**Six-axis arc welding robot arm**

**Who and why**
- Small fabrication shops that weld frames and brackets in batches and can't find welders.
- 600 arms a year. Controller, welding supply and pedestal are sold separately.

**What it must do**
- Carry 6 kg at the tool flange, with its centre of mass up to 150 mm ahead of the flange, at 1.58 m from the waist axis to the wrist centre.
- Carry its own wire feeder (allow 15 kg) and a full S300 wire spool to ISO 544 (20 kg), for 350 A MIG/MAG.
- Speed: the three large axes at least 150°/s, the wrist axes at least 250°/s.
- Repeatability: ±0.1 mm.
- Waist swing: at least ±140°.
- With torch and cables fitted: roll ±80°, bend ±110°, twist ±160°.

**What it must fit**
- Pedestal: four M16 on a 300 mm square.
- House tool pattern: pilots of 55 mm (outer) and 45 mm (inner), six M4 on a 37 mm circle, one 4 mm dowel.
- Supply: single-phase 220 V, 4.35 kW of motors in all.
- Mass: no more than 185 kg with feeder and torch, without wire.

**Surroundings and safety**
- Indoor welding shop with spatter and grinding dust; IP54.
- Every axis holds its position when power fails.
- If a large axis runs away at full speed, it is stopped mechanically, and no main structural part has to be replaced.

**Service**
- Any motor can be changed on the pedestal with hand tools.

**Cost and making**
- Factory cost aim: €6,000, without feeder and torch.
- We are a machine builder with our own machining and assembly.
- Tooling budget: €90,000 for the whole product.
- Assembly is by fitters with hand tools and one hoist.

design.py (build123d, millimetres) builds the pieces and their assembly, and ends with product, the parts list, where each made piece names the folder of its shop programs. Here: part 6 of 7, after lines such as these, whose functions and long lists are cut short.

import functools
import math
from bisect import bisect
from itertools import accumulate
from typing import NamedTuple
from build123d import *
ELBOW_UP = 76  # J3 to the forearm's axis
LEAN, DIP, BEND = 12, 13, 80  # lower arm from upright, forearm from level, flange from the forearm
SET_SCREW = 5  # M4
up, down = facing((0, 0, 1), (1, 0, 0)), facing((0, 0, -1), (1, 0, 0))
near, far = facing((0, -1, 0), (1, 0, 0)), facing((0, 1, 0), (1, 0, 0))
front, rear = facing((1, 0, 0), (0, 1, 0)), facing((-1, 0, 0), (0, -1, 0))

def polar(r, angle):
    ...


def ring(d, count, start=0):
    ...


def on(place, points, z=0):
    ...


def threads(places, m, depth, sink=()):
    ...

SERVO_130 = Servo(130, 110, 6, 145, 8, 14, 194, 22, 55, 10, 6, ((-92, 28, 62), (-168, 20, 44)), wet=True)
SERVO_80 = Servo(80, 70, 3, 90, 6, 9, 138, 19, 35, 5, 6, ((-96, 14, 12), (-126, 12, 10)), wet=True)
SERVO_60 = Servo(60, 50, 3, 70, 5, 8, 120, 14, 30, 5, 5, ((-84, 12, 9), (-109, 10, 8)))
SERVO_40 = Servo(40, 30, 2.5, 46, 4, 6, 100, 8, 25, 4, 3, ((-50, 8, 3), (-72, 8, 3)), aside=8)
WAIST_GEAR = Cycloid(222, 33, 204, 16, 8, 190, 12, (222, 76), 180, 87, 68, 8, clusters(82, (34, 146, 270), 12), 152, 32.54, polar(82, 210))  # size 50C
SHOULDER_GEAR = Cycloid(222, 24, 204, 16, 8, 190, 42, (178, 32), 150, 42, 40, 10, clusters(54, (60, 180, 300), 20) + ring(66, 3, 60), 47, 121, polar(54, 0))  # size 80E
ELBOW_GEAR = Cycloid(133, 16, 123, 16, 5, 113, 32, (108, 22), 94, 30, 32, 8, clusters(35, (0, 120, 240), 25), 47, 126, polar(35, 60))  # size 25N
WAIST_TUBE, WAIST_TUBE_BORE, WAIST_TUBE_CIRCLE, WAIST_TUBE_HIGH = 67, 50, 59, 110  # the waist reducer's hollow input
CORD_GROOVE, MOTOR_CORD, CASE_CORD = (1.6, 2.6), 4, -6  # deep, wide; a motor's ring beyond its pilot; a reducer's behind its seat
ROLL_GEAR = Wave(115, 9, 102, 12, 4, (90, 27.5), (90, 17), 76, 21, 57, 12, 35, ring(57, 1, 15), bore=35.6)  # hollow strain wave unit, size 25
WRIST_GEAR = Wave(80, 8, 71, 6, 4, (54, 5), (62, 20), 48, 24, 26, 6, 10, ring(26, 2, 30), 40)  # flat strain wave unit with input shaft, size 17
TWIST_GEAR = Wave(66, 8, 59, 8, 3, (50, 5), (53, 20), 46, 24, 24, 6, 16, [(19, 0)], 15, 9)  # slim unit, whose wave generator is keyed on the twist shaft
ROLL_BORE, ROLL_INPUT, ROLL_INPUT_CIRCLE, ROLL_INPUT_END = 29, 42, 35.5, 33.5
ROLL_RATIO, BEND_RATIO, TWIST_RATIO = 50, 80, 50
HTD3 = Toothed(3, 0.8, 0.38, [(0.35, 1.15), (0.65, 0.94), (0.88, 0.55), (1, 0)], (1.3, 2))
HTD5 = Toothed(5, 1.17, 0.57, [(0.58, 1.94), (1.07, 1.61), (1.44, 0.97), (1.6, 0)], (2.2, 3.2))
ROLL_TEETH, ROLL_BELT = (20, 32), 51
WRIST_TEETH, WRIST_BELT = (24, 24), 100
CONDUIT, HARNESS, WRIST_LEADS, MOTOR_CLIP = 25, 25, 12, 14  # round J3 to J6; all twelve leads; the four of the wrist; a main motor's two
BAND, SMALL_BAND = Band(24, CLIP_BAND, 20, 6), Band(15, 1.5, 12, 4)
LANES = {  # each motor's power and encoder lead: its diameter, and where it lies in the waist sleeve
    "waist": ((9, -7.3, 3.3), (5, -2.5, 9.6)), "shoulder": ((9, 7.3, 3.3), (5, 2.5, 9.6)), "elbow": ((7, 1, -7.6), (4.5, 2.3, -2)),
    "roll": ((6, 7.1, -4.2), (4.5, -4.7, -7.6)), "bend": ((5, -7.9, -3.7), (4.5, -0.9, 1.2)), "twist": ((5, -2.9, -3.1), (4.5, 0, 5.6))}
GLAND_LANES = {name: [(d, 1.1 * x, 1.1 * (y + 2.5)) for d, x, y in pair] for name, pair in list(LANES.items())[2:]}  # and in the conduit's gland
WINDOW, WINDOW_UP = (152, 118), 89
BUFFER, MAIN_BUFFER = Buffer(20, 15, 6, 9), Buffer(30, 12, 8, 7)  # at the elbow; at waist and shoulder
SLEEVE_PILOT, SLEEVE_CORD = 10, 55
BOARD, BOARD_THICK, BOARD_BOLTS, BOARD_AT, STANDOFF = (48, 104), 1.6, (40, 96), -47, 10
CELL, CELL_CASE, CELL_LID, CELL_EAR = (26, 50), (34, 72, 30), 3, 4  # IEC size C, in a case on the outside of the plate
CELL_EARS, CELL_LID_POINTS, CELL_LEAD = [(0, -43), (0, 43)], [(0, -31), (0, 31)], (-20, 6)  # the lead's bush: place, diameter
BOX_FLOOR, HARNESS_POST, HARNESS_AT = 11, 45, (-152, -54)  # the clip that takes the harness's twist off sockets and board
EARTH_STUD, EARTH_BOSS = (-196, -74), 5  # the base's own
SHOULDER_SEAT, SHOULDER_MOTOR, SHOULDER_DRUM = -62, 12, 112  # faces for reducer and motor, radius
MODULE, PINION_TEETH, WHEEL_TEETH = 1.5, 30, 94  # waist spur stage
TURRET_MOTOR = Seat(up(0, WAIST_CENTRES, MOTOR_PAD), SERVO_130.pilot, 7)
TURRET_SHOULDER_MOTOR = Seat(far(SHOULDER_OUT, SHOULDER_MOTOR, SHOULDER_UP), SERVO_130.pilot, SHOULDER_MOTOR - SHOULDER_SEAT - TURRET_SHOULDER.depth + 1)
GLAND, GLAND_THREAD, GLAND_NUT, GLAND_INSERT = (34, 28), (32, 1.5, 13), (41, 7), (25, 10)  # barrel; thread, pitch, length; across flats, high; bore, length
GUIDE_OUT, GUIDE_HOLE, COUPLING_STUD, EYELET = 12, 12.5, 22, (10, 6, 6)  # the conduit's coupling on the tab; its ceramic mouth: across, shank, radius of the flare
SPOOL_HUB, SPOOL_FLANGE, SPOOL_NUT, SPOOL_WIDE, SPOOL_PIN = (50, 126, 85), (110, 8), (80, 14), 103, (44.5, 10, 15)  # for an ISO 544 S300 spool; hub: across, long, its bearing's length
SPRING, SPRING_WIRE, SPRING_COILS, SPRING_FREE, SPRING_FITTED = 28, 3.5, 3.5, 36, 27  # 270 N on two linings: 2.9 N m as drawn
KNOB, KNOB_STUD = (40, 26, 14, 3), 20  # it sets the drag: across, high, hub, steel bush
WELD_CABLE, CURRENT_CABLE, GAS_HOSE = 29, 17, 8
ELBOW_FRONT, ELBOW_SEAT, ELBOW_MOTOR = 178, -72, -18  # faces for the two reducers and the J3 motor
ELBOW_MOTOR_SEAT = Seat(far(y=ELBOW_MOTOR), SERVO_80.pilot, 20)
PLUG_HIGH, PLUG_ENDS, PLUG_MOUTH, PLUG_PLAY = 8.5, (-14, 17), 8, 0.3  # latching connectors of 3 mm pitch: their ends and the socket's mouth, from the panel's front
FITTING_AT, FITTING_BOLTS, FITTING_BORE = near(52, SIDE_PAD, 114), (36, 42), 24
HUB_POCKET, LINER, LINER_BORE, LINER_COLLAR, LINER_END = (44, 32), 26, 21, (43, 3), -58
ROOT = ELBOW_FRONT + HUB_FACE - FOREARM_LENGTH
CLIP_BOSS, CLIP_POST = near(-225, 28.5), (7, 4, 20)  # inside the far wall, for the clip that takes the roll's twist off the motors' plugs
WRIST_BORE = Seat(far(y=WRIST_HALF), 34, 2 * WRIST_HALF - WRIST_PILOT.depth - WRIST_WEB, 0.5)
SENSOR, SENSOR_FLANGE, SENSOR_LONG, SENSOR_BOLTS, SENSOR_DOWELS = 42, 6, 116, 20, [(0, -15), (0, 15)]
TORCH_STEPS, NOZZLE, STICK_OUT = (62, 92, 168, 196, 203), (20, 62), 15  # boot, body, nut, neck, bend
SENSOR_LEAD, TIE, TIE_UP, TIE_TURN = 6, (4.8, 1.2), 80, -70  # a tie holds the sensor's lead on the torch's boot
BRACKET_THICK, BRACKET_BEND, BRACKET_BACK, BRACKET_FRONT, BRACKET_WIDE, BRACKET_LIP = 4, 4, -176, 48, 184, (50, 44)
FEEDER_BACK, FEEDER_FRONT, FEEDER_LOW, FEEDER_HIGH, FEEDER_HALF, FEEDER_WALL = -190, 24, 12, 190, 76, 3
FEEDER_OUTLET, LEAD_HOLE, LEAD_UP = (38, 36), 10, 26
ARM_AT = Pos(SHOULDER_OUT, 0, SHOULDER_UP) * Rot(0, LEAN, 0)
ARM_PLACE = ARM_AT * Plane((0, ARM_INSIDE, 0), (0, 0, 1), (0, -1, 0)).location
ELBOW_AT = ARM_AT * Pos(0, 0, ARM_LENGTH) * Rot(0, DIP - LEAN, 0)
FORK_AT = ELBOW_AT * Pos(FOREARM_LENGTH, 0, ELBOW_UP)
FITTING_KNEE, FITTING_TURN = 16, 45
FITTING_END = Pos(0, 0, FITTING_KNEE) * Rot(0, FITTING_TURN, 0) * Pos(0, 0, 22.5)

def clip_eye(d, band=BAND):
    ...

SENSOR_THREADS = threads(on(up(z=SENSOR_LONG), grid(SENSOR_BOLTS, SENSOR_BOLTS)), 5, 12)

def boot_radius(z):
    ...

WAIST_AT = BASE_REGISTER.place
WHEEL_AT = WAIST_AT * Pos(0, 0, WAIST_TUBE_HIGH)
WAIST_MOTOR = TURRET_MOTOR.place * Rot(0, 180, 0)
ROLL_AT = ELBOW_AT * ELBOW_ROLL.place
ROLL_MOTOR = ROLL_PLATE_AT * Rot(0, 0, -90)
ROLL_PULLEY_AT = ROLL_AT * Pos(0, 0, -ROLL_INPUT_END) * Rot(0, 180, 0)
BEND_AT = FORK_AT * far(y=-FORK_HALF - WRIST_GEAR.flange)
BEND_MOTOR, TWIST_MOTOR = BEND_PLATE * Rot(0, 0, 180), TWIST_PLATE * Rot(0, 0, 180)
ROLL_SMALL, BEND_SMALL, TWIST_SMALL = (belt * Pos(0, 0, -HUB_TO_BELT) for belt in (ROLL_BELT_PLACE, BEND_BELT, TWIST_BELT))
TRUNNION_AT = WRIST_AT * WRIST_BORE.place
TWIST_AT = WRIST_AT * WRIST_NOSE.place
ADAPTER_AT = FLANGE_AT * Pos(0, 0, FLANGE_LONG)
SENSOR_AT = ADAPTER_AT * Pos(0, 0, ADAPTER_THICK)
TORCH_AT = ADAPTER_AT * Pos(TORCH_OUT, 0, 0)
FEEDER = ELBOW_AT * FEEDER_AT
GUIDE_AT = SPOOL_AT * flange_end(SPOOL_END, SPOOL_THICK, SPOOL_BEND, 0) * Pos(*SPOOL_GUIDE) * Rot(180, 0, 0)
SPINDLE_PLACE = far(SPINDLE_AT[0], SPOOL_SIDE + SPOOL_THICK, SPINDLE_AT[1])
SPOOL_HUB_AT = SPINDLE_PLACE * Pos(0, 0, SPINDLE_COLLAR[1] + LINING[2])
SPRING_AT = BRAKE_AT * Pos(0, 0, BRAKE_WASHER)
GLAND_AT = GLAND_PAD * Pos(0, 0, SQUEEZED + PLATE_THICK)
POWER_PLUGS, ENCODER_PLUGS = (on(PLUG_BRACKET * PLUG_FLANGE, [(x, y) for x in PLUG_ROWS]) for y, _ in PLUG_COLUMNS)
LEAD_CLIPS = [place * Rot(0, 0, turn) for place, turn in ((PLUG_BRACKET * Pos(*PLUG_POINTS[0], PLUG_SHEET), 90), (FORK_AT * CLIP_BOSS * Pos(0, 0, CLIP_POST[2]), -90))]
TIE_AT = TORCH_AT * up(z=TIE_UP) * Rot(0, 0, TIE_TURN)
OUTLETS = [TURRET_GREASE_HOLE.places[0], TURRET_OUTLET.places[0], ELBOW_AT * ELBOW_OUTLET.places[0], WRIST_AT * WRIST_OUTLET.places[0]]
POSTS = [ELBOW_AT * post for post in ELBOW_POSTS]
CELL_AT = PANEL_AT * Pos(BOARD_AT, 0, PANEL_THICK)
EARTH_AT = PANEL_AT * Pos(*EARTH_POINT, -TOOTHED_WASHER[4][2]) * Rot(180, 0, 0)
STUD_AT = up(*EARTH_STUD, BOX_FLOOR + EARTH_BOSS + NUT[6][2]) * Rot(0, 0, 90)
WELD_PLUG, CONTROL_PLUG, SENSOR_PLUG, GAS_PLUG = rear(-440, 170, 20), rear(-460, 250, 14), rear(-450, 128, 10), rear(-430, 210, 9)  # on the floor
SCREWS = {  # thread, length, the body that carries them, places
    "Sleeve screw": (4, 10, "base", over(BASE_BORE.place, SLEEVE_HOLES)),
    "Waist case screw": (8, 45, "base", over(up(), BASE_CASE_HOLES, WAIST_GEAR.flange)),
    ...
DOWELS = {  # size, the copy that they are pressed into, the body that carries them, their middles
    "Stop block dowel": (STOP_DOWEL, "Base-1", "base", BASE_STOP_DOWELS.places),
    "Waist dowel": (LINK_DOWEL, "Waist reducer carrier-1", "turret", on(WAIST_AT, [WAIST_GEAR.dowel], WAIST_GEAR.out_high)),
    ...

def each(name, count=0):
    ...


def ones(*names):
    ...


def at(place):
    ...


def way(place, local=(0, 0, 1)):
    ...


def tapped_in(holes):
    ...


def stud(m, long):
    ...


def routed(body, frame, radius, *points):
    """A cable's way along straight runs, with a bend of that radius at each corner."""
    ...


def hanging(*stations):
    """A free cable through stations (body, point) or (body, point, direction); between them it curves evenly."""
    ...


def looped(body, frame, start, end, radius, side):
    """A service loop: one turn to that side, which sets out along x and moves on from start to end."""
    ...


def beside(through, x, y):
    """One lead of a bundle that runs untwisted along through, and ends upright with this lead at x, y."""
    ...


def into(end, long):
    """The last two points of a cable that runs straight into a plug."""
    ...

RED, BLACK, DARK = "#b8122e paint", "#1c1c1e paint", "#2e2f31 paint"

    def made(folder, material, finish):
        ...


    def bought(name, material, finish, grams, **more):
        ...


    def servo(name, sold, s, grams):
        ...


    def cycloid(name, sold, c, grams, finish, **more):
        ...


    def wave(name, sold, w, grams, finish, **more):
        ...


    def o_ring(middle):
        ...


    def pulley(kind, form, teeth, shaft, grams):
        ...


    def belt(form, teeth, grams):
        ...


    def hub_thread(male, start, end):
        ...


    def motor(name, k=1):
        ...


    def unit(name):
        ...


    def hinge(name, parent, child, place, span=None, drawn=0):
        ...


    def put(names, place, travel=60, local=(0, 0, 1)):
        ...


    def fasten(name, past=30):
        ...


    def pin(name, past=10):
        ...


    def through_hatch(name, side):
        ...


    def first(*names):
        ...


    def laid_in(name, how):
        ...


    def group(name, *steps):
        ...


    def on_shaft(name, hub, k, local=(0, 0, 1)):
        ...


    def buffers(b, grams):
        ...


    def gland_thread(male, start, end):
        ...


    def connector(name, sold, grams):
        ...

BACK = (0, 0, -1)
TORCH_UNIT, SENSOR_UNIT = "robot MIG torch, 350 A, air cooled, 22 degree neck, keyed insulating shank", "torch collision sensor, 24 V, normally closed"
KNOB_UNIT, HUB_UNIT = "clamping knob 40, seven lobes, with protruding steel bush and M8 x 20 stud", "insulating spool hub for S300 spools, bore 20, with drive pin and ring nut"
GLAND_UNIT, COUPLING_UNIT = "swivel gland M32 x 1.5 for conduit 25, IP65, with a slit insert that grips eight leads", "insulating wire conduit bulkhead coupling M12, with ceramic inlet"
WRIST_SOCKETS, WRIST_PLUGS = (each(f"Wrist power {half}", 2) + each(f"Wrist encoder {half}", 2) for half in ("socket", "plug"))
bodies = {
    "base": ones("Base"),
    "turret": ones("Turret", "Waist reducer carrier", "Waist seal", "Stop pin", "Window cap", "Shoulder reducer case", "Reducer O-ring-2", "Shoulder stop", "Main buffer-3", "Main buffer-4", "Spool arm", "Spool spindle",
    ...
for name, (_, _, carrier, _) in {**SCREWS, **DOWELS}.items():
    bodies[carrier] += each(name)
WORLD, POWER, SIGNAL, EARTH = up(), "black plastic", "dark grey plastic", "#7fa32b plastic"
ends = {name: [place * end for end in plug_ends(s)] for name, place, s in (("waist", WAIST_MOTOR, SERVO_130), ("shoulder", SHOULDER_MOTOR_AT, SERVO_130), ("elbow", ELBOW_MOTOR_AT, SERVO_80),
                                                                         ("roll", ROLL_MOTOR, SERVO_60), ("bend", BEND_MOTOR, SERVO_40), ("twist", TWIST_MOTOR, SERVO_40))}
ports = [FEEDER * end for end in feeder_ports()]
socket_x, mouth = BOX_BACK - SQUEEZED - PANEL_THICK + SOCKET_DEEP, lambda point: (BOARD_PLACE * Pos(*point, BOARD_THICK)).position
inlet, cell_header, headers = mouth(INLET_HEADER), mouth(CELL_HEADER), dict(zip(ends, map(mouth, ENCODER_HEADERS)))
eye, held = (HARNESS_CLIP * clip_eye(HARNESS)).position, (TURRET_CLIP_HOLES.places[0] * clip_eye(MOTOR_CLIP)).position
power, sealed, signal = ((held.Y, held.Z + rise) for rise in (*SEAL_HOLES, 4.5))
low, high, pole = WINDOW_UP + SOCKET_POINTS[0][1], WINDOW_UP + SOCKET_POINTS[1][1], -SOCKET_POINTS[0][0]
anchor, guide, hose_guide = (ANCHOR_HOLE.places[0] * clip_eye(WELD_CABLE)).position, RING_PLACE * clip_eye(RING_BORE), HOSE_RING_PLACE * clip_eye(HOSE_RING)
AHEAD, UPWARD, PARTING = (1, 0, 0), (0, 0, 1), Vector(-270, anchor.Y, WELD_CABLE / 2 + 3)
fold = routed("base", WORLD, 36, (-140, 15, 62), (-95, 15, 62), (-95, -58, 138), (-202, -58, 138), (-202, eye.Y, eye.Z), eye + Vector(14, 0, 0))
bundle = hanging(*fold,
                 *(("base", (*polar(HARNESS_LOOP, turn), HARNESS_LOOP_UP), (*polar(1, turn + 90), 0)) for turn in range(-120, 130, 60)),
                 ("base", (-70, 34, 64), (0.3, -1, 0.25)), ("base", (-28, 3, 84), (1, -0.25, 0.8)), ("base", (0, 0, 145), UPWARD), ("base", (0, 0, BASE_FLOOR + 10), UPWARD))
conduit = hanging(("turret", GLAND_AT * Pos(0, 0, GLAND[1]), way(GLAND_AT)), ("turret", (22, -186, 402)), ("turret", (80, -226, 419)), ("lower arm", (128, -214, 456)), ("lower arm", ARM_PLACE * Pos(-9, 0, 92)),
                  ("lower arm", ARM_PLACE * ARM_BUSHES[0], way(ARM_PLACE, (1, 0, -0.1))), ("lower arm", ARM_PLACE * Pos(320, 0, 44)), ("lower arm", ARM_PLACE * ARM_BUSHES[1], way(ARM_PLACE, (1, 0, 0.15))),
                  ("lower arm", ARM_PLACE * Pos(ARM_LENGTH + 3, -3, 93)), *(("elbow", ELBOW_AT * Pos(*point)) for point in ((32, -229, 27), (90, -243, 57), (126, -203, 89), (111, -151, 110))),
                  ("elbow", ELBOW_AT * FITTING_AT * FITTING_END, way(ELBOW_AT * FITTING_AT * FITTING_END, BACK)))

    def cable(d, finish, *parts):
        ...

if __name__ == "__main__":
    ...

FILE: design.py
    def lead(name, k, *onward):
        """A motor's power (0) or encoder (1) lead: from the power socket or from its own header, and with the bundle up the waist sleeve."""
        d, *lane = LANES[name][k]
        run = beside(bundle, *lane)
        start = headers[name] if k else Vector(socket_x, pole, low) + 1.2 * (Vector(run[0][1]) - Vector(fold[0][1]))
        return cable(d, (POWER, SIGNAL)[k], hanging(("base", start, AHEAD)), run, *onward)

    def main_lead(name, k, radius, *points):
        """J1 and J2: out through the window cap."""
        _, x, y = LANES[name][k]
        return lead(name, k, routed("turret", WORLD, radius, (x, y, 320), (x, y, 338), *points))

    def arm_lead(name, k, start, depth, *points):
        """J3 to J6: through gland and conduit, round the fitting's knee and so deep into the elbow."""
        (d, x, y), (_, *lane), fitting = LANES[name][k], GLAND_LANES[name][k], ELBOW_AT * FITTING_AT
        gland, knee = GLAND_AT * Pos(*lane), FITTING_KNEE - start[0] * math.tan(math.radians(FITTING_TURN / 2))
        return lead(name, k, routed("turret", WORLD, 30 + y, (x, y, 320), (x, y, gland.position.Z), gland * Pos(0, 0, -20), gland * Pos(0, 0, GLAND[1])), conduit[1:-1],
                    routed("elbow", ELBOW_AT, 3.05 * d, fitting * FITTING_END * Pos(*start), fitting * Pos(*start, knee), fitting * Pos(*start, -depth), *points))

    def to_socket(place, long):
        return into(place * down(z=PLUG_ENDS[0]), long)

    def wrist_lead(name, k, lane):
        """From its plug in the elbow to a wrist motor. The roll twists the 600 between the two clips; the loop after the second lets the motor come out with its leads on."""
        plug, end, (side, rise) = (POWER_PLUGS, ENCODER_PLUGS)[k][name == "twist"], ends[name][k], lane
        rear_eye, front_eye = ((frame.inverse() * clip * clip_eye(WRIST_LEADS, SMALL_BAND)).position + Vector(0, *lane) for frame, clip in zip((ELBOW_AT, FORK_AT), LEAD_CLIPS))
        loop = front_eye + Vector(30, 0, 0)
        return cable(LANES[name][k][0], (POWER, SIGNAL)[k],
                     routed("elbow", ELBOW_AT, 15.2, plug * Pos(0, 0, PLUG_ENDS[1]), plug * Pos(0, 0, 67 + 6 * k), rear_eye - Vector(22 + 6 * k, 0, 0), rear_eye + Vector(10, 0, 0)),
                     hanging(("elbow", ELBOW_AT * Pos(ELBOW_FRONT + LINER_END, side, ELBOW_UP + rise), way(ELBOW_AT, AHEAD)),
                             *(("forearm", FORK_AT * Pos(point), way(FORK_AT, AHEAD)) for point in ((ROOT, *lane), front_eye - Vector(10, 0, 0)))),
                     looped("forearm", FORK_AT, loop, loop - Vector(0, 11, 0), 18 + rise, BACK), hanging(("forearm", end, way(end, BACK))))

    def on_floor(plug, y, z):
        return hanging(("base", plug, AHEAD), ("base", PARTING + Vector(0, y, z), AHEAD))

    def from_clip(k):
        """The current cable or the gas hose runs straight through its clip into the feeder."""
        return [("elbow", end, way(end, BACK)) for end in into(ports[k], BAND.wide + 2)]

    sleeve = hanging(("base", PARTING, AHEAD), ("base", anchor, AHEAD), ("base", (50, 230, 20)), ("base", (125, 380, 15), (0, 1, 0)), ("base", (-40, 520, 15), (-1, 0, 0)), ("base", (-220, 440, 15), (-2, -3, 0)),
                     ("base", (-285, 290, 45)), ("base", (-312, 180, 120)), ("base", (-326, 133, 230)), ("turret", (-346, 130, 350)), ("turret", guide, way(guide, (-0.2, 1, 0))), ("turret", (-252, 130, 530)),
                     ("turret", (-80, 110, 590)), ("turret", (18, 90, 660)), ("elbow", (77, 60, 801)), ("elbow", (92, 30, 992)), ("elbow", (84, -5, 1170), UPWARD))
    tied, port = TIE_AT * Pos(boot_radius(TIE_UP + TIE[0] / 2) + SENSOR_LEAD / 2) * Rot(0, 3, 0), SENSOR_AT * Rot(0, 0, -50) * front(SENSOR / 2, 0, 15)

    cables = [
        main_lead("waist", 0, 27.5, (-3, *power), (-122, *power), *into(ends["waist"][0], 39)),
        main_lead("shoulder", 0, 27.5, (3, *power), (100, *power), *into(ends["shoulder"][0], 45)),
        main_lead("waist", 1, 16, (-2.5, held.Y, 366), (-2.5, *sealed), (-42, *sealed), (-70, *signal), (-115, *signal), (-99, 58, 472), *into(ends["waist"][1], 24)),
        main_lead("shoulder", 1, 16, (2.5, held.Y, 366), (2.5, *sealed), (42, *sealed), (70, *signal), (113, *signal), (113, 136, 396), *into(ends["shoulder"][1], 22)),
        cable(8, SIGNAL, routed("base", WORLD, 24.5, (socket_x, pole + 18, high + 2), (-198, pole + 18, high + 2), (-198, inlet.Y, inlet.Z), inlet)),
        cable(2.4, "red plastic", routed("base", WORLD, 7.5, CELL_AT * Pos(0, CELL_LEAD[0], -3), (-234.5, -BOARD_AT, WINDOW_UP + CELL_LEAD[0]), (-234.5, 58, 33.5), (-219, 58, 33.5), (-219, cell_header.Y, cell_header.Z), cell_header)),
        cable(3, EARTH, routed("base", WORLD, 10, EARTH_AT * Pos(16, 0, 2), EARTH_AT * Pos(30, 0, 2), (-215, pole + 14, WINDOW_UP + 3), (-215, pole + 24, low + 10), (socket_x, pole + 24, low + 10))),
        cable(3, EARTH, routed("base", WORLD, 10, STUD_AT * Pos(16, 0, 2), STUD_AT * Pos(100, 0, 2), STUD_AT * Pos(100, 20, 2), STUD_AT * Pos(20, 20, 2), (EARTH_STUD[0] - 20, EARTH_STUD[1] + 20, low - 12), (socket_x, EARTH_STUD[1] + 20, low - 12))),
        cable(CONDUIT, "black plastic", conduit),
        arm_lead("elbow", 0, (-4, -4.5), 37, (52, -24, 50), (52, 42, 51), (35, 61, 73), *into(ends["elbow"][0], 22)),
        arm_lead("elbow", 1, (1.5, -7.2), 28, (62, -30, 44), (60, 60, 44), (30, 96, 64), *into(ends["elbow"][1], 18)),
        arm_lead("roll", 0, (-6.5, 2), 33, (23, -44, 78), *into(ends["roll"][0], 21)),
        arm_lead("roll", 1, (-2.5, 6.8), 31, (4, -42, 112), (-1, -36, 82), *into(ends["roll"][1], 18)),
        arm_lead("bend", 0, (5.8, 3.6), 30, (66, -36, 97), *to_socket(POWER_PLUGS[0], 22)),
        arm_lead("bend", 1, (2.2, 7), 36, (76, -36, 100), *to_socket(ENCODER_PLUGS[0], 30)),
        arm_lead("twist", 0, (1, 0.4), 36, (60, -30, 84), *to_socket(POWER_PLUGS[1], 18)),
        arm_lead("twist", 1, (6, -3), 26, (72, -36, 86), *to_socket(ENCODER_PLUGS[1], 28)),
        wrist_lead("bend", 0, (-2.5, 2.5)), wrist_lead("bend", 1, (2.5, 2.5)), wrist_lead("twist", 0, (2.5, -2.5)), wrist_lead("twist", 1, (-2.5, -2.5)),
        cable(8, "black plastic", hanging(("turret", GUIDE_AT * Pos(0, 0, 24), way(GUIDE_AT)), ("turret", (-480, 286, 760)), ("turret", (-568, 410, 908)), ("turret", (-603, 540, 1083)), ("turret", (-512, 590, 1260)),
                                          ("elbow", (-307, 480, 1390)), ("elbow", (-74, 200, 1458)), ("elbow", ports[0], way(ports[0], BACK)))),
        cable(1.2, "copper", hanging(("turret", SPINDLE_PLACE * Pos(0, -SPOOL_HUB[0] / 2 - 0.6, 80), AHEAD), ("turret", SPINDLE_PLACE * Pos(80, 0, 80)),
                                     *(("turret", SPINDLE_PLACE * Pos(*polar(125, turn), 80 - turn / 50), way(SPINDLE_PLACE, (*polar(1, turn + 90), 0))) for turn in range(80, 540, 45)),
                                     ("turret", GUIDE_AT * Pos(0, 0, -COUPLING_STUD), way(GUIDE_AT)))),
        # weld current and control lines in one sleeve, which part below the feeder. It is anchored on the foot; the loop on the floor follows the waist, and pays out through the guide ring as the arm leans forward.
        # Its upper end is bound to the current cable, whose clip takes the pull, while the control line hangs slack.
        *(cable(d, "black rubber", on_floor(*start)) for d, *start in ((CURRENT_CABLE, WELD_PLUG, -2, -3), (9, CONTROL_PLUG, 8.5, 4), (4, SENSOR_PLUG, -6, 8))),
        cable(WELD_CABLE, "black rubber", sleeve),
        cable(11, "black rubber", hanging(("elbow", (75.5, -2, 1170), UPWARD), ("elbow", (66, 10, 1265)), ("elbow", (52, 24, 1360)), ("elbow", (84, 30, 1458)), ("elbow", ports[1], way(ports[1], BACK)))),
        cable(CURRENT_CABLE, "black rubber", hanging(("elbow", (89, -7, 1170), UPWARD), ("elbow", (84, 13, 1305), (0, 0.15, 1)), *from_clip(2))),
        # the gas hose shares the sleeve's anchor and its loop on the floor, and climbs through a ring of its own
        cable(GAS_HOSE, "black rubber", on_floor(GAS_PLUG, 0.5, 9.7), sleeve[1:6],
              hanging(("base", (-232, 310, 50), (0.2, -1, 0.5)), ("base", (-200, 195, 170)), ("turret", hose_guide, way(hose_guide, (0, -1, 0))), ("turret", (-108, 176, 440)), ("turret", (-42, 176, 600)),
                      ("elbow", (20, 30, 850)), ("elbow", (92, -44, 1170)), ("elbow", (99, -34, 1310)), *from_clip(3))),
        # the torch cable, which bows out on the far side for the wrist's bend; the arc's sense line to its connector; and the collision sensor's lead, which is the longer of the two, and tied to the torch's boot
        cable(28, "black rubber", hanging(("elbow", ports[4], way(ports[4])), ("elbow", (530, 18, 1332)), ("elbow", (607, 138, 1218)), ("forearm", (700, 262, 1053)), ("forearm", (803, 305, 973)), ("forearm", (901, 278, 956)),
                                          ("forearm", (986, 190, 962)), ("flange", (1049, 95, 922)), ("flange", TORCH_AT * Pos(0, 0, TORCH_STEPS[0]), way(TORCH_AT)))),
        cable(2, "black rubber", hanging(("elbow", FEEDER * Pos(FEEDER_FRONT, -45, 100), way(FEEDER, AHEAD)), *(("elbow", FEEDER * Pos(x, -45, z)) for x, z in ((53, 110), (76, 141), (112, 132), (120, 101), (96, 81))), ("elbow", ports[4] * Pos(-FEEDER_OUTLET[0] / 2, 0, -6)))),
        cable(SENSOR_LEAD, "black rubber", hanging(("elbow", FEEDER * Pos(FEEDER_FRONT - 8, 0, 34), way(FEEDER, AHEAD)), ("elbow", FEEDER * Pos(BRACKET_FRONT + 8, 0, 34), way(FEEDER, AHEAD)), ("elbow", (510, 50, 1246)),
                                                   ("elbow", (600, 190, 1174)), ("forearm", (711, 295, 1051)), ("forearm", (808, 340, 984)), ("forearm", (908, 315, 955)), ("forearm", (987, 220, 948)), ("flange", (1026, 116, 908)),
                                                   ("flange", tied * Pos(0, 0, -20), way(tied)))[:-1],
              routed("flange", ADAPTER_AT, 18.5, tied * Pos(0, 0, -20), tied * Pos(0, 0, 22), (28, -36, TIE_UP + 22), *into(port, 22))),
    ]

    product = {
        "name": "Six-axis arc welding robot",
        "yearly": 600,
        "pieces": {
            "Base": made("base", "cast iron", BLACK),
            "Turret": made("turret", "ductile iron", RED),
            # The aluminium links are heat treated to T6 before they are machined
            "Lower arm": made("lower_arm", "aluminium A356", RED),
            "Elbow housing": made("elbow", "aluminium A356", RED),
            "Forearm": made("forearm", "aluminium A356", RED),
            "Wrist body": made("wrist_body", "aluminium A356", BLACK),
            "Elbow cover": made("elbow_cover", "aluminium A356", DARK),
            "Drum cover": made("drum_cover", "aluminium A356", RED),
            "Near cover": made("near_cover", "aluminium A356", DARK),
            "Far cover": made("far_cover", "aluminium A356", DARK),
            "Waist sleeve": made("waist_sleeve", "steel C45", "blackened steel"),
            "Sleeve bush": made("sleeve_bush", "acetal (POM)", "white plastic"),
            "Window cap": made("window_cap", "PA12", "black plastic"),
            "Centre gear": made("centre_gear", "case-hardening steel 16MnCr5", "bright steel"),
            "Waist pinion": made("waist_pinion", "case-hardening steel 16MnCr5", "bright steel"),
            "Pinion washer": made("pinion_washer", "mild steel S235", "blackened steel"),
            "Stop pin": made("stop_pin", "alloy steel 42CrMo4", "blackened steel"),
            "Stop block": made("stop_block", "mild steel S235", "blackened steel"),
            "Shoulder stop": made("shoulder_stop", "mild steel S235", "blackened steel"),
            "Stop post": made("stop_post", "mild steel S235", "blackened steel"),
            "Connector plate": made("connector_plate", "mild steel S235", BLACK),
            "Connector gasket": made("connector_gasket", "rubber NBR", "black rubber"),
            "Bottom cover": made("bottom_cover", "mild steel S235", BLACK),
            "Bottom gasket": made("bottom_gasket", "rubber NBR", "black rubber"),
            "Elbow gasket": made("elbow_gasket", "rubber NBR", "black rubber"),
            "Drum gasket": made("drum_gasket", "rubber NBR", "black rubber"),
            "Side gasket": made("side_gasket", "rubber NBR", "black rubber"),
            "Gland plate": made("gland_plate", "mild steel S235", BLACK),
            "Gland gasket": made("gland_gasket", "rubber NBR", "black rubber"),
            "Cap gasket": made("cap_gasket", "foam", "black rubber"),
            "Sill gasket": made("sill_gasket", "foam", "black rubber"),
            "Plug bracket": made("plug_bracket", "mild steel S235", "zinc steel"),
            "Shoulder clamp ring": made("shoulder_ring", "steel C45", "blackened steel"),
            "Elbow clamp ring": made("elbow_ring", "steel C45", "blackened steel"),
            "Brake washer": made("brake_washer", "mild steel S235", "zinc steel"),
            "Brake spring": made("brake_spring", "spring steel", "blackened steel"),
            "Encoder board": made("encoder_board", "FR4", "green plastic"),
            "Spool arm": made("spool_arm", "structural steel S355", BLACK),
            "Spool spindle": made("spool_spindle", "steel C45", "zinc steel"),
            "Feeder bracket": made("feeder_bracket", "mild steel S235", BLACK),
            "Roll motor plate": made("roll_motor_plate", "mild steel S235", "zinc steel"),
            "Wrist motor plate": made("wrist_motor_plate", "mild steel S235", "zinc steel"),
            "Roll pulley": made("roll_pulley", "aluminium 6061-T6", "aluminium"),
            "Roll hub": made("roll_hub", "aluminium 6061-T6", BLACK),
            "Roll liner": made("roll_liner", "acetal (POM)", "white plastic"),
            "Trunnion": made("trunnion", "steel C45", "blackened steel"),
            "Fork spacer": made("fork_spacer", "steel C45", "bright steel"),
            "Shaft spacer": made("shaft_spacer", "steel C45", "bright steel"),
            "Twist housing": made("twist_housing", "steel C45", "bright steel"),
            "Mitre shim": made("mitre_shim", "steel C45", "bright steel"),
            "Cross shaft": made("mitre_shaft", "steel C45", "bright steel"),
            "Twist shaft": made("mitre_shaft", "steel C45", "bright steel"),
            "Tool flange": made("tool_flange", "steel C45", "blackened steel"),
            "Sensor adapter": made("sensor_adapter", "aluminium 6061-T6", "aluminium"),
            "Torch clamp": made("torch_clamp", "aluminium 6061-T6", "aluminium"),
            **servo("Main motor", "AC servo motor 130, 220 V 1.5 kW, 5.7 N m, up to 4000 rpm, oil seal, 24 V brake, 17-bit absolute encoder", SERVO_130, 8200),
            **servo("Elbow motor", "AC servo motor 80, 220 V 750 W, 2.39 N m, up to 5000 rpm, oil seal, 24 V brake, 17-bit absolute encoder", SERVO_80, 2900),
            **servo("Roll motor", "AC servo motor 60, 220 V 400 W, 1.27 N m, up to 6000 rpm, 24 V brake, 17-bit absolute encoder", SERVO_60, 1500),
            **servo("Wrist motor", "AC servo motor 40, 220 V 100 W, 0.32 N m, up to 6000 rpm, 24 V brake, 17-bit absolute encoder", SERVO_40, 650),
            **cycloid("Waist reducer", "hollow cycloidal reducer 50C, 32.54 to 1, 490 N m, with angular contact main bearings", WAIST_GEAR, 14600, "blackened steel",
                      threads=tapped_in(threads(on(up(z=WAIST_TUBE_HIGH), ring(WAIST_TUBE_CIRCLE, 6)), 4, 12))),
            **cycloid("Shoulder reducer", "cycloidal reducer 80E, 121 to 1, 784 N m, with angular contact main bearings", SHOULDER_GEAR, 13100, "blackened steel"),
            **cycloid("Elbow reducer", "cycloidal reducer 25N, 126 to 1, 245 N m, with angular contact main bearings", ELBOW_GEAR, 3800, "blackened steel"),
            **wave("Roll reducer", "strain wave reducer, hollow unit 25, 50 to 1, 39 N m, bore 29, crossed roller output for 258 N m", ROLL_GEAR, 1900, "grey steel",
                   threads=tapped_in(threads(on(down(z=-ROLL_INPUT_END), ring(ROLL_INPUT_CIRCLE, 6)), 3, 5))),
            **wave("Bend reducer", "strain wave reducer, flat unit 17 with input shaft, bearings and seals, 80 to 1, 22 N m, crossed roller output", WRIST_GEAR, 560, "grey steel"),
            **wave("Twist reducer", "strain wave reducer, slim unit 17, 50 to 1, 11 N m, peak 23, sealed crossed roller output", TWIST_GEAR, 400, "blackened steel"),
            "Roll motor pulley": pulley("flanged", HTD5, ROLL_TEETH[0], SERVO_60.shaft, 22),
            "Wrist motor pulley": pulley("flanged", HTD3, WRIST_TEETH[0], SERVO_40.shaft, 14),
            "Wrist pulley": pulley("flangeless", HTD3, WRIST_TEETH[1], WRIST_GEAR.shaft, 12),
            "Roll belt": belt(HTD5, ROLL_BELT, 9),
            "Wrist belt": belt(HTD3, WRIST_BELT, 6),
            "Mitre gear": bought("mitre gear module 1.5, 20 teeth, bore 10 with keyway, hardened", "alloy steel", "bright steel", 52),
            "Wrist dowel": bought("diamond locating pin with collar, hardened, shank 4 p6 x 6, head 3.98 x 4", "tool steel", "bright steel", 1.1),
            "Key": bought("parallel key DIN6885 A 3 x 3 x 10, steel C45", "steel C45", "bright steel", 0.66),
            "Mitre washer": bought("large or penny washer ISO7093 M4, 12 x 1, zinc steel", "zinc steel", "zinc steel", 0.77),
            "Fork bearing outer ring": bought("thin section bearing 50 x 65 x 7, sealed, 6.1 kN", "bearing steel", "ground steel", 28),
            "Fork bearing inner ring": bought("thin section bearing 50 x 65 x 7, sealed, 6.1 kN", "bearing steel", "ground steel", 24),
            "Shaft bearing outer ring": {"bought": "BEARING 6800"},
            "Shaft bearing inner ring": {"bought": "BEARING 6800"},
            "Circlip": bought("two-turn spiral retaining ring without lugs for a 19 bore, 1 thick, wall 1.9, groove 20 x 1.1", "spring steel", "blackened steel", 0.8, flexible=True),
            "Waist seal": bought("rotary shaft seal 48 x 62 x 8, type AS, nbr", "rubber", "black rubber", 19),
            "Cross shaft seal": bought("rotary shaft seal 10 x 18 x 4, type AS, fkm", "rubber FKM", "black rubber", 1.5),

            "Reducer O-ring": o_ring(WAIST_GEAR.pilot - CORD_GROOVE[0]),
            "Main motor O-ring": o_ring(SERVO_130.pilot + MOTOR_CORD),
            "Sleeve O-ring": o_ring(SLEEVE_CORD),
            "Waist carrier O-ring": o_ring(WAIST_GEAR.seal),
            "Carrier O-ring": o_ring(SHOULDER_GEAR.seal),
            "Elbow case O-ring": o_ring(ELBOW_GEAR.pilot - CORD_GROOVE[0]),
            "Elbow motor O-ring": o_ring(SERVO_80.pilot + MOTOR_CORD),
            "Bend output O-ring": o_ring(WRIST_GEAR.seal),
            "Trunnion O-ring": o_ring(WRIST_BORE.d - CORD_GROOVE[0]),
            "Twist case O-ring": o_ring(TWIST_GEAR.back[0] - CORD_GROOVE[0]),
            "Twist output O-ring": o_ring(TWIST_GEAR.seal),
            "Buffer": buffers(BUFFER, 9),
            "Main buffer": buffers(MAIN_BUFFER, 18),
            "Grease nipple": bought("cone-head lubricating nipple M6", "zinc steel", "zinc steel", 3.1, threads=stud(6, 5.5)),
            "Conduit gland": bought(GLAND_UNIT, "PA6", "black plastic", 24, threads=gland_thread(True, 0, -GLAND_THREAD[2])),
            "Gland insert": bought(GLAND_UNIT, "rubber", "black rubber", 3.5),
            "Gland nut": bought("gland lock nut M32 x 1.5, 41 across flats", "PA6", "black plastic", 5, threads=gland_thread(False, GLAND_NUT[1], 0)),
            "Cable seal": bought("slit rubber cable entry seal for cables 9 and 5, for a 6 wall", "rubber", "black rubber", 2.8),
            **connector("Wrist power", "6 poles, 250 V 5 A", 1.6),
            **connector("Wrist encoder", "8 poles, gold plated", 2),
            "Lead clip": bought("P-clip cable clamp 12 mm, band 12 wide, rubber-lined steel, M4", "zinc steel", "zinc steel", 6),
            "Lead post": bought("steel spacer post M4 x 20, 7 across flats, tapped through", "zinc steel", "zinc steel", 5, threads=tapped_in(threads([up(z=CLIP_POST[2])], *CLIP_POST[1:]))),
            "Post sealing ring": bought("flat sealing ring DIN 7603 4 x 8 x 1, copper, for M4", "copper", "copper", 0.3),
            "Lead tie": bought("cable tie 4.8 wide", "PA6", "black plastic", 1, flexible=True),
            "Lead grommet": bought("push-in rubber grommet 10 x 6 for a 4 wall", "rubber", "black rubber", 0.6),
            "Power socket": bought("heavy-duty bulkhead socket 10B, 42 poles, 250 V 10 A, keyed", "aluminium", "grey paint", 190),
            "Signal socket": bought("heavy-duty bulkhead socket 10B, 42 poles, 50 V signal contacts, keyed", "aluminium", "grey paint", 190),
            "Standoff": bought("brass board spacer M3 x 10, tapped through", "brass", "brass", 1.7, threads=tapped_in(threads([up(z=STANDOFF)], 3, STANDOFF))),
            "Cell case": bought("panel case for one C cell, with contacts, lead and keyed plug", "ABS", "black plastic", 42, threads=tapped_in(threads(on(up(z=CELL_CASE[2]), CELL_LID_POINTS), 3, 8))),
            "Cell lid": bought("lid for a C cell panel case", "ABS", "black plastic", 7.5),
            "Back-up cell": bought("lithium thionyl chloride primary cell ER26500, 3.6 V 8.5 Ah", "steel", "#5b3f8c plastic", 53),
            "Plate earth washer": bought("serrated lock washer DIN 6798 A M4", "spring steel", "zinc steel", 0.14),
            "Base earth washer": bought("serrated lock washer DIN 6798 A M6", "spring steel", "zinc steel", 0.35),
            "Earth lug": bought("ring terminal M4, 2.5 mm2", "copper", "tin", 1),
            "Conduit fitting": bought("split 45 degree flange fitting for conduit 25", "PA6", "black plastic", 36),
            "Sight plug": bought("rubber blanking plug for a 16 hole", "rubber", "black rubber", 2.6),
            "Conduit coupling": bought(COUPLING_UNIT, "PA6-GF30", "black plastic", 8, threads=stud(12, COUPLING_STUD)),
            "Wire eyelet": bought(COUPLING_UNIT, "alumina ceramic", "white plastic", 4.5),
            "Cable clip": bought("P-clip 29 mm, band 20 wide, rubber-lined steel, M6", "zinc steel", "zinc steel", 28),
            "Guide ring": bought("P-clip 40 mm, band 20 wide, plastic-coated steel, M6", "zinc steel", "#33507f plastic", 36),
            "Hose ring": bought("P-clip 16 mm, band 20 wide, plastic-coated steel, M6", "zinc steel", "black plastic", 19),
            "Current cable clip": bought("P-clip cable clamp 17 mm, band 20 wide, rubber-lined steel, M6", "zinc steel", "black rubber", 20),
            "Hose clip": bought("P-clip cable clamp 8 mm, band 20 wide, rubber-lined steel, M6", "zinc steel", "black rubber", 15),
            "Harness clip": bought("P-clip cable clamp 25 mm, band 20 wide, rubber-lined steel, M6", "zinc steel", "zinc steel", 25),
            "Harness post": bought("steel spacer post M6 x 45, 13 across flats, tapped through", "zinc steel", "zinc steel", 42, threads=tapped_in(threads([up(z=HARNESS_POST)], 6, HARNESS_POST))),
            "Weld plug": bought("welding cable plug 70 mm2, 500 A", "rubber", "black rubber", 230),
            "Control plug": bought("circular cable plug, 10 poles, 50 V 5 A, keyed", "aluminium", "black plastic", 50),
            "Sensor plug": bought("circular cable plug M12, 4 poles, 24 V, keyed", "PA6", "black plastic", 20),
            "Gas plug": bought("gas hose quick coupling plug", "brass", "brass", 30),
            "Base earth lug": bought("ring terminal M6, 2.5 mm2", "copper", "tin", 1.6),
            "Motor cable clip": bought("P-clip cable clamp 14 mm, band 20 wide, rubber-lined steel, M6", "zinc steel", "zinc steel", 18),
            "Conduit bush": bought("split rubber bush for conduit 25, 16 long, for a 36 hole", "rubber", "black rubber", 9),
            "Sealing ring": bought("flat sealing ring DIN 7603 6 x 10 x 1, copper, for M6", "copper", "copper", 0.4),
            "Spool hub": bought(HUB_UNIT, "PA6", "black plastic", 250, threads=hub_thread(True, SPOOL_HUB[1], SPOOL_WIDE)),
            "Spool nut": bought(HUB_UNIT, "PA6", "black plastic", 43, threads=hub_thread(False, SPOOL_NUT[1], 0)),
            "Brake lining": bought("friction washer 40 x 20.5 x 2, resin-bonded fibre", "phenolic laminate", "#6b4a2b plastic", 3),
            "Spring washer": bought("penny washer M8, 30 x 1.5, zinc steel", "zinc steel", "zinc steel", 7.7),
            "Star knob": bought(KNOB_UNIT, "PA6-GF30", "black plastic", 18),
            "Knob stud": bought(KNOB_UNIT, "zinc steel", "zinc steel", 17, threads=stud(8, KNOB_STUD)),
            "Coupling nut": {"bought": "ISO4032 M12"},
            "Earth stud nut": {"bought": "ISO4032 M6"},
            "Lock nut": {"bought": "ISO7040 M6"},
            "Liner washer": {"bought": "ISO7089 M3"},
            "Adapter washer": {"bought": "ISO7089 M4"},
            "Feeder washer": {"bought": "ISO7089 M6"},
            "Set screw": {"bought": f"ISO4026 M4x{SET_SCREW}"},
            "Wire feeder": bought("robot wire feeder, four rolls, 24 V 80 W gear motor with encoder and gas valve", "PA6-GF30", "#2b2c2e plastic", 5300),
            "Collision sensor": bought(SENSOR_UNIT, "aluminium", "aluminium", 520, threads=tapped_in(SENSOR_THREADS)),
            "Sensor bellows": bought(SENSOR_UNIT, "rubber", "black rubber", 6),
            "Torch body": bought(TORCH_UNIT, "brass", "chrome", 330),
            "Torch shank": bought(TORCH_UNIT, "PA6-GF30", "#d8d2c0 plastic", 17),
            "Torch boots": bought(TORCH_UNIT, "PA6", "black plastic", 60),
            "Torch neck": bought(TORCH_UNIT, "copper", "copper", 170),
            "Torch nozzle": bought(TORCH_UNIT, "copper", "nickel", 60),
            **{name: {"bought": f"ISO4762 M{m}x{long}"} for name, (m, long, _, _) in SCREWS.items()},
            **{name: {"bought": f"ISO2338 {d}x{long}"} for name, ((d, long), _, _, _) in DOWELS.items()},
        },
        "bodies": bodies,
        "joins": [
            ["Waist seal-1", "Turret-1", "press"], ["Lead grommet-1", "Feeder bracket-1", "snap"], ["Torch shank-1", "Torch clamp-1", "clamp"],
            ["Fork bearing inner ring-1", "Trunnion-1", "press"], ["Cross shaft seal-1", "Trunnion-1", "press"], ["Circlip-1", "Trunnion-1", "snap"], ["Circlip-2", "Twist housing-1", "snap"],
            ["Sight plug-1", "Elbow housing-1", "press"], *[[name, "Lower arm-1", "press"] for name in each("Conduit bush", 2)], *[[name, "Waist sleeve-1", "press"] for name in each("Sleeve bush", 2)],
            *[[name, "Window cap-1", "press"] for name in each("Cable seal", 2)], *[[name, "Plug bracket-1", "snap"] for name in WRIST_SOCKETS], ["Lead tie-1", "Torch boots-1", "tie"],
            ["Cap gasket-1", "Turret-1", "glue"], ["Sill gasket-1", "Turret-1", "glue"],
            *[[name, shaft, "press"] for name, shaft in zip(each("Shaft bearing inner ring", 4), ones("Cross shaft", "Cross shaft", "Twist shaft", "Twist shaft"))],
            ["Wrist dowel-1", "Wrist body-1", "press"], *[[copy, host, "press"] for name, (_, host, _, _) in DOWELS.items() for copy in each(name)],
        ],
        # Buffers stand just past both ends of waist, shoulder and elbow. They and their dowelled posts hold the motors' peak torque.
        # In a crash at full speed the mild steel blades bend and take the energy: the waist's 320 J at about 19 kN over 17 mm, the shoulder's 290 J at about 23 kN over 13 mm.
        # The elbow's two blades bend likewise, at about 16 kN. Pin, screws, lugs and housings have to bear those forces; blade and buffer are then changed.
        # The ranges are the bare arm's; with the torch cable outside, roll and twist use about half of theirs
        # The arm stands on a pedestal; on a level floor the controller ends the shoulder's range at 128. It also keeps the torch off the base, the folded forearm off the turret and the feeder off the floor
        "joints": [
            hinge("waist", "base", "turret", WAIST_AT, (-165, 165)),
            hinge("shoulder", "turret", "lower arm", ARM_AT * far(y=SHOULDER_SEAT), (-75, 135), LEAN),
            hinge("elbow", "lower arm", "elbow", ELBOW_AT * far(y=ELBOW_SEAT), (-90, 83), DIP - LEAN),
            hinge("roll", "elbow", "forearm", ROLL_AT, (-180, 180)),
            hinge("bend", "forearm", "wrist", FORK_AT * far(), (-130, 130), BEND),
            hinge("twist", "wrist", "flange", TWIST_AT, (-360, 360)),
            {**hinge("spool", "turret", "spool", SPOOL_HUB_AT), "holds_by": ones("Brake lining", "Spool hub")},
            hinge("waist input", "turret", "waist input", WHEEL_AT),
            hinge("waist rotor", "turret", "waist rotor", TURRET_MOTOR.place),
            hinge("shoulder rotor", "turret", "shoulder rotor", TURRET_SHOULDER_MOTOR.place),
            hinge("elbow rotor", "elbow", "elbow rotor", ELBOW_AT * ELBOW_MOTOR_SEAT.place),
            hinge("roll input", "elbow", "roll input", ROLL_AT),
            hinge("roll rotor", "elbow", "roll rotor", ROLL_MOTOR),
            hinge("bend input", "forearm", "bend input", BEND_AT),
            hinge("bend rotor", "forearm", "bend rotor", BEND_MOTOR * down()),
            hinge("twist input", "wrist", "twist input", TWIST_AT),
            hinge("cross shaft", "wrist", "cross shaft", TRUNNION_AT),
            hinge("twist rotor", "forearm", "twist rotor", TWIST_MOTOR),
        ],
        "couples": [
            # The waist motor rides on the carrier, which takes one turn off its reducer's ratio.
            {"follows": "waist input", "drive": "waist", "ratio": WAIST_GEAR.ratio - 1, "between": ones("Waist reducer input", "Waist reducer carrier"), "unit": True},
            {"follows": "waist rotor", "drive": "waist input", "ratio": -WHEEL_TEETH / PINION_TEETH, "between": ones("Waist pinion", "Centre gear")},
            {"follows": "shoulder rotor", "drive": "shoulder", "ratio": SHOULDER_GEAR.ratio, "between": ones("Shoulder reducer input", "Shoulder reducer carrier"), "unit": True},
            {"follows": "elbow rotor", "drive": "elbow", "ratio": -ELBOW_GEAR.ratio, "between": ones("Elbow reducer input", "Elbow reducer carrier"), "unit": True},
            {"follows": "roll input", "drive": "roll", "ratio": -ROLL_RATIO, "between": ones("Roll reducer input", "Roll reducer output"), "unit": True},
            {"follows": "roll rotor", "drive": "roll input", "between": ones("Roll motor pulley", "Roll pulley"), "belt": "Roll belt-1"},
            {"follows": "bend input", "drive": "bend", "ratio": -BEND_RATIO, "between": ones("Bend reducer input", "Bend reducer output"), "unit": True},
            {"follows": "bend rotor", "drive": "bend input", "between": ones("Wrist motor pulley", "Wrist pulley"), "belt": "Wrist belt-1"},
            {"follows": "twist input", "drive": "twist", "ratio": -TWIST_RATIO, "between": ones("Twist reducer input", "Twist reducer output"), "unit": True},
            {"follows": "cross shaft", "drive": "twist input", "ratio": -1, "between": ones("Mitre gear", "Mitre gear-2")},
            # This belt passes the bend axis, so its motor also turns one for one with the bend
            {"follows": "twist rotor", "drive": "cross shaft", "between": ones("Wrist motor pulley-2", "Wrist pulley-2"), "belt": "Wrist belt-2"},
        ],
        # Rated: motor torque x ratio x 0.8 (cycloidal) or 0.7 (strain wave), or the reducer's own rating where that is less.
        "drives": [
            {"joint": "waist", "by": ones("Main motor stator", "Main motor rotor"), "rated": 450, "peak": 1200, "speed": 175, "brake": True},
            {"joint": "shoulder", "by": ones("Main motor stator-2", "Main motor rotor-2"), "rated": 550, "peak": 1650, "speed": 175, "brake": True},
            {"joint": "elbow", "by": ones("Elbow motor stator", "Elbow motor rotor"), "rated": 240, "peak": 610, "speed": 185, "brake": True},
            {"joint": "roll", "by": ones("Roll motor stator", "Roll motor rotor"), "rated": 39, "peak": 98, "speed": 330, "brake": True},
            {"joint": "bend", "by": ones("Wrist motor stator", "Wrist motor rotor"), "rated": 17.9, "peak": 43, "speed": 360, "brake": True},
            {"joint": "twist", "by": ones("Wrist motor stator-2", "Wrist motor rotor-2"), "rated": 11, "peak": 23, "speed": 600, "brake": True, "with": "bend"},
        ],
        "springs": [{"copy": "Brake spring-1", "from": ["turret", at(SPRING_AT)], "to": ["turret", at(SPRING_AT * Pos(0, 0, SPRING_FITTED))]}],
        "tools": [{"on": "Tool flange-1", "at": at(ADAPTER_AT), "payload_kg": 6}],
        "cables": cables,
        # "opened" O-rings are stretched over their pilots. "wound" belts are endless: each hangs on its motor's pulley, slides sideways onto the flangeless one while the motor is slid in,
        # and is drawn taut by the slots with a spring balance before the plate is screwed down
        # The input gears of shoulder and elbow go in on their motors' shafts. The harness is drawn in from the turret downward with bare crimp contacts, which are then pushed into the base's sockets and plugs;
        # the split seals, insert, bushes and fitting close round it. The wrist motors go in with their leads on, whose other ends go through the liner one at a time and are plugged in the elbow
        "order": [
            first("Base"), put("Base earth washer", down(), 30), fasten("Earth stud screw"), *({"put": ones(name), "path": [[0, 0, 25], [0, 40, 0], [-100, 0, 0]]} for name in ("Earth stud nut", "Base earth lug", "Lock nut")),
            group("harness clip", first("Harness post"), put("Harness clip", up()), fasten("Harness clip screw")), {"put": ["@harness clip"], "path": [[0, 0, 30], [-140, 0, 0]]},
            fasten("Harness post screw"), put("Grease nipple", near()), put("Sleeve O-ring", WAIST_AT),
            group("waist sleeve", first("Waist sleeve"), put("Sleeve bush", up()), put("Sleeve bush-2", down())), put(["@waist sleeve"], WAIST_AT), fasten("Sleeve screw"),
            group("waist reducer", first(*unit("Waist reducer")), laid_in("Reducer O-ring", "opened"), pin("Waist dowel")), put(["@waist reducer"], WAIST_AT, 180), fasten("Waist case screw"),
            put("Waist carrier O-ring", WAIST_AT, 100), put("Centre gear", WAIST_AT), fasten("Centre gear screw"),
            pin("Stop block dowel"), put("Stop block", up()), fasten("Stop block screw"), put("Main buffer", far()), put("Main buffer-2", near()),
            group("turret", first("Turret"), put("Waist seal", down(), 80), put("Stop pin", down()), fasten("Stop pin screw")), put(["@turret"], up(), 130), fasten("Turret screw"),
            group("gland plate", first("Gland plate"), put(ones("Conduit gland", "Gland insert"), near()), put("Gland nut", far())), put("Gland gasket", near()), put(["@gland plate"], near()), fasten("Gland plate screw"),
            put("Sealing ring", near()), fasten("Waist outlet screw"), put("Sealing ring-2", far()), fasten("Shoulder outlet screw"),
            put(each("Motor cable clip", 2), far()), fasten("Motor clip screw"), put("Cap gasket", far()), put("Sill gasket", far()),
            group("window cap", first("Window cap"), put(each("Cable seal", 2), near())), put(["@window cap"], far()), fasten("Window cap screw"),
            put("Bottom gasket", down()), put("Bottom cover", down()), fasten("Bottom cover screw"),
            group("waist motor", first(*motor("Main motor"), "Main motor rotor"), put("Main motor O-ring", WAIST_MOTOR, 70), put("Waist pinion", WAIST_MOTOR), put("Pinion washer", WAIST_MOTOR), fasten("Pinion screw")),
            put(["@waist motor"], up(), 90), fasten("Waist motor screw"),
            group("shoulder reducer", first(*unit("Shoulder reducer")), laid_in("Reducer O-ring-2", "opened"), put("Carrier O-ring", near()), pin("Shoulder dowel")), put(["@shoulder reducer"], near(), 90), fasten("Shoulder case screw"),
            group("shoulder motor", first(*motor("Main motor", 2), "Main motor rotor-2"), put("Main motor O-ring-2", near(), 70)), put(["@shoulder motor"], far(), 80), fasten("Shoulder motor screw"), fasten("Shoulder input screw"),
            pin("Shoulder post dowel"), put("Shoulder stop", near()), fasten("Shoulder post screw"), put("Main buffer-3", rear(), 20), put("Main buffer-4", front(), 20),
            group("lower arm", first("Lower arm"), put(ones("Shoulder clamp ring", "Elbow clamp ring"), near(), 80),
                  {"put": ones("Conduit bush"), "path": [way(ARM_PLACE, (-40, 0, 0)), way(ARM_PLACE, (0, 0, 70))]}, {"put": ones("Conduit bush-2"), "path": [way(ARM_PLACE, (40, 0, 0)), way(ARM_PLACE, (0, 0, 70))]},
                  put(ones("Grease nipple-2", "Grease nipple-3"), near(), 80)),
            put(["@lower arm"], near()), fasten("Shoulder carrier screw"),
            group("elbow",
                  first("Elbow housing"),
                  group("elbow reducer", first(*unit("Elbow reducer")), laid_in("Elbow case O-ring", "opened"), put("Carrier O-ring-2", near()), pin("Elbow dowel")), put(["@elbow reducer"], near(), 70), fasten("Elbow case screw"),
                  put("Sealing ring-3", OUTLETS[2]), fasten("Elbow outlet screw"),
                  group("elbow motor", first(*motor("Elbow motor"), "Elbow motor rotor"), put("Elbow motor O-ring", near())), put(["@elbow motor"], far(), 200), fasten("Elbow motor screw", 160), fasten("Elbow input screw"),
                  group("plug bracket", first("Plug bracket"), put(WRIST_SOCKETS, ELBOW_AT, 30, (1, 0, 0))),
                  through_hatch("@plug bracket", -14), through_hatch("Lead clip-1", 10), fasten("Plug bracket screw", 160),
                  group("roll motor", first(*motor("Roll motor"), "Roll motor rotor"), put("Roll motor plate", ROLL_MOTOR), fasten("Roll motor screw", 130), *on_shaft("Roll motor pulley", ROLL_SMALL, 1)),
                  put(["@roll motor"], ROLL_MOTOR, 220, BACK), laid_in("Roll belt", "wound"),
                  group("roll reducer", first(*unit("Roll reducer")), put("Roll pulley", ROLL_PULLEY_AT), fasten("Roll pulley screw"), pin("Hub dowel")), put(["@roll reducer"], ROLL_AT, 70), fasten("Roll case screw"),
                  fasten("Roll plate screw"), put("Sight plug", far()),
                  put("Roll hub", ROLL_AT), fasten("Hub screw"), put("Roll liner", ROLL_AT, 130), put(each("Liner washer", 3), ROLL_AT), fasten("Liner screw"),
                  put("Conduit fitting", near()), fasten("Conduit fitting screw"), pin("Elbow post dowel"), put(each("Stop post", 2), near()), fasten("Elbow post screw"),
                  put("Buffer", POSTS[0], 20, (1, 0, 0)), put("Buffer-2", POSTS[1], 20, (1, 0, 0))),
            put(["@elbow"], far(), 80), fasten("Elbow carrier screw"),
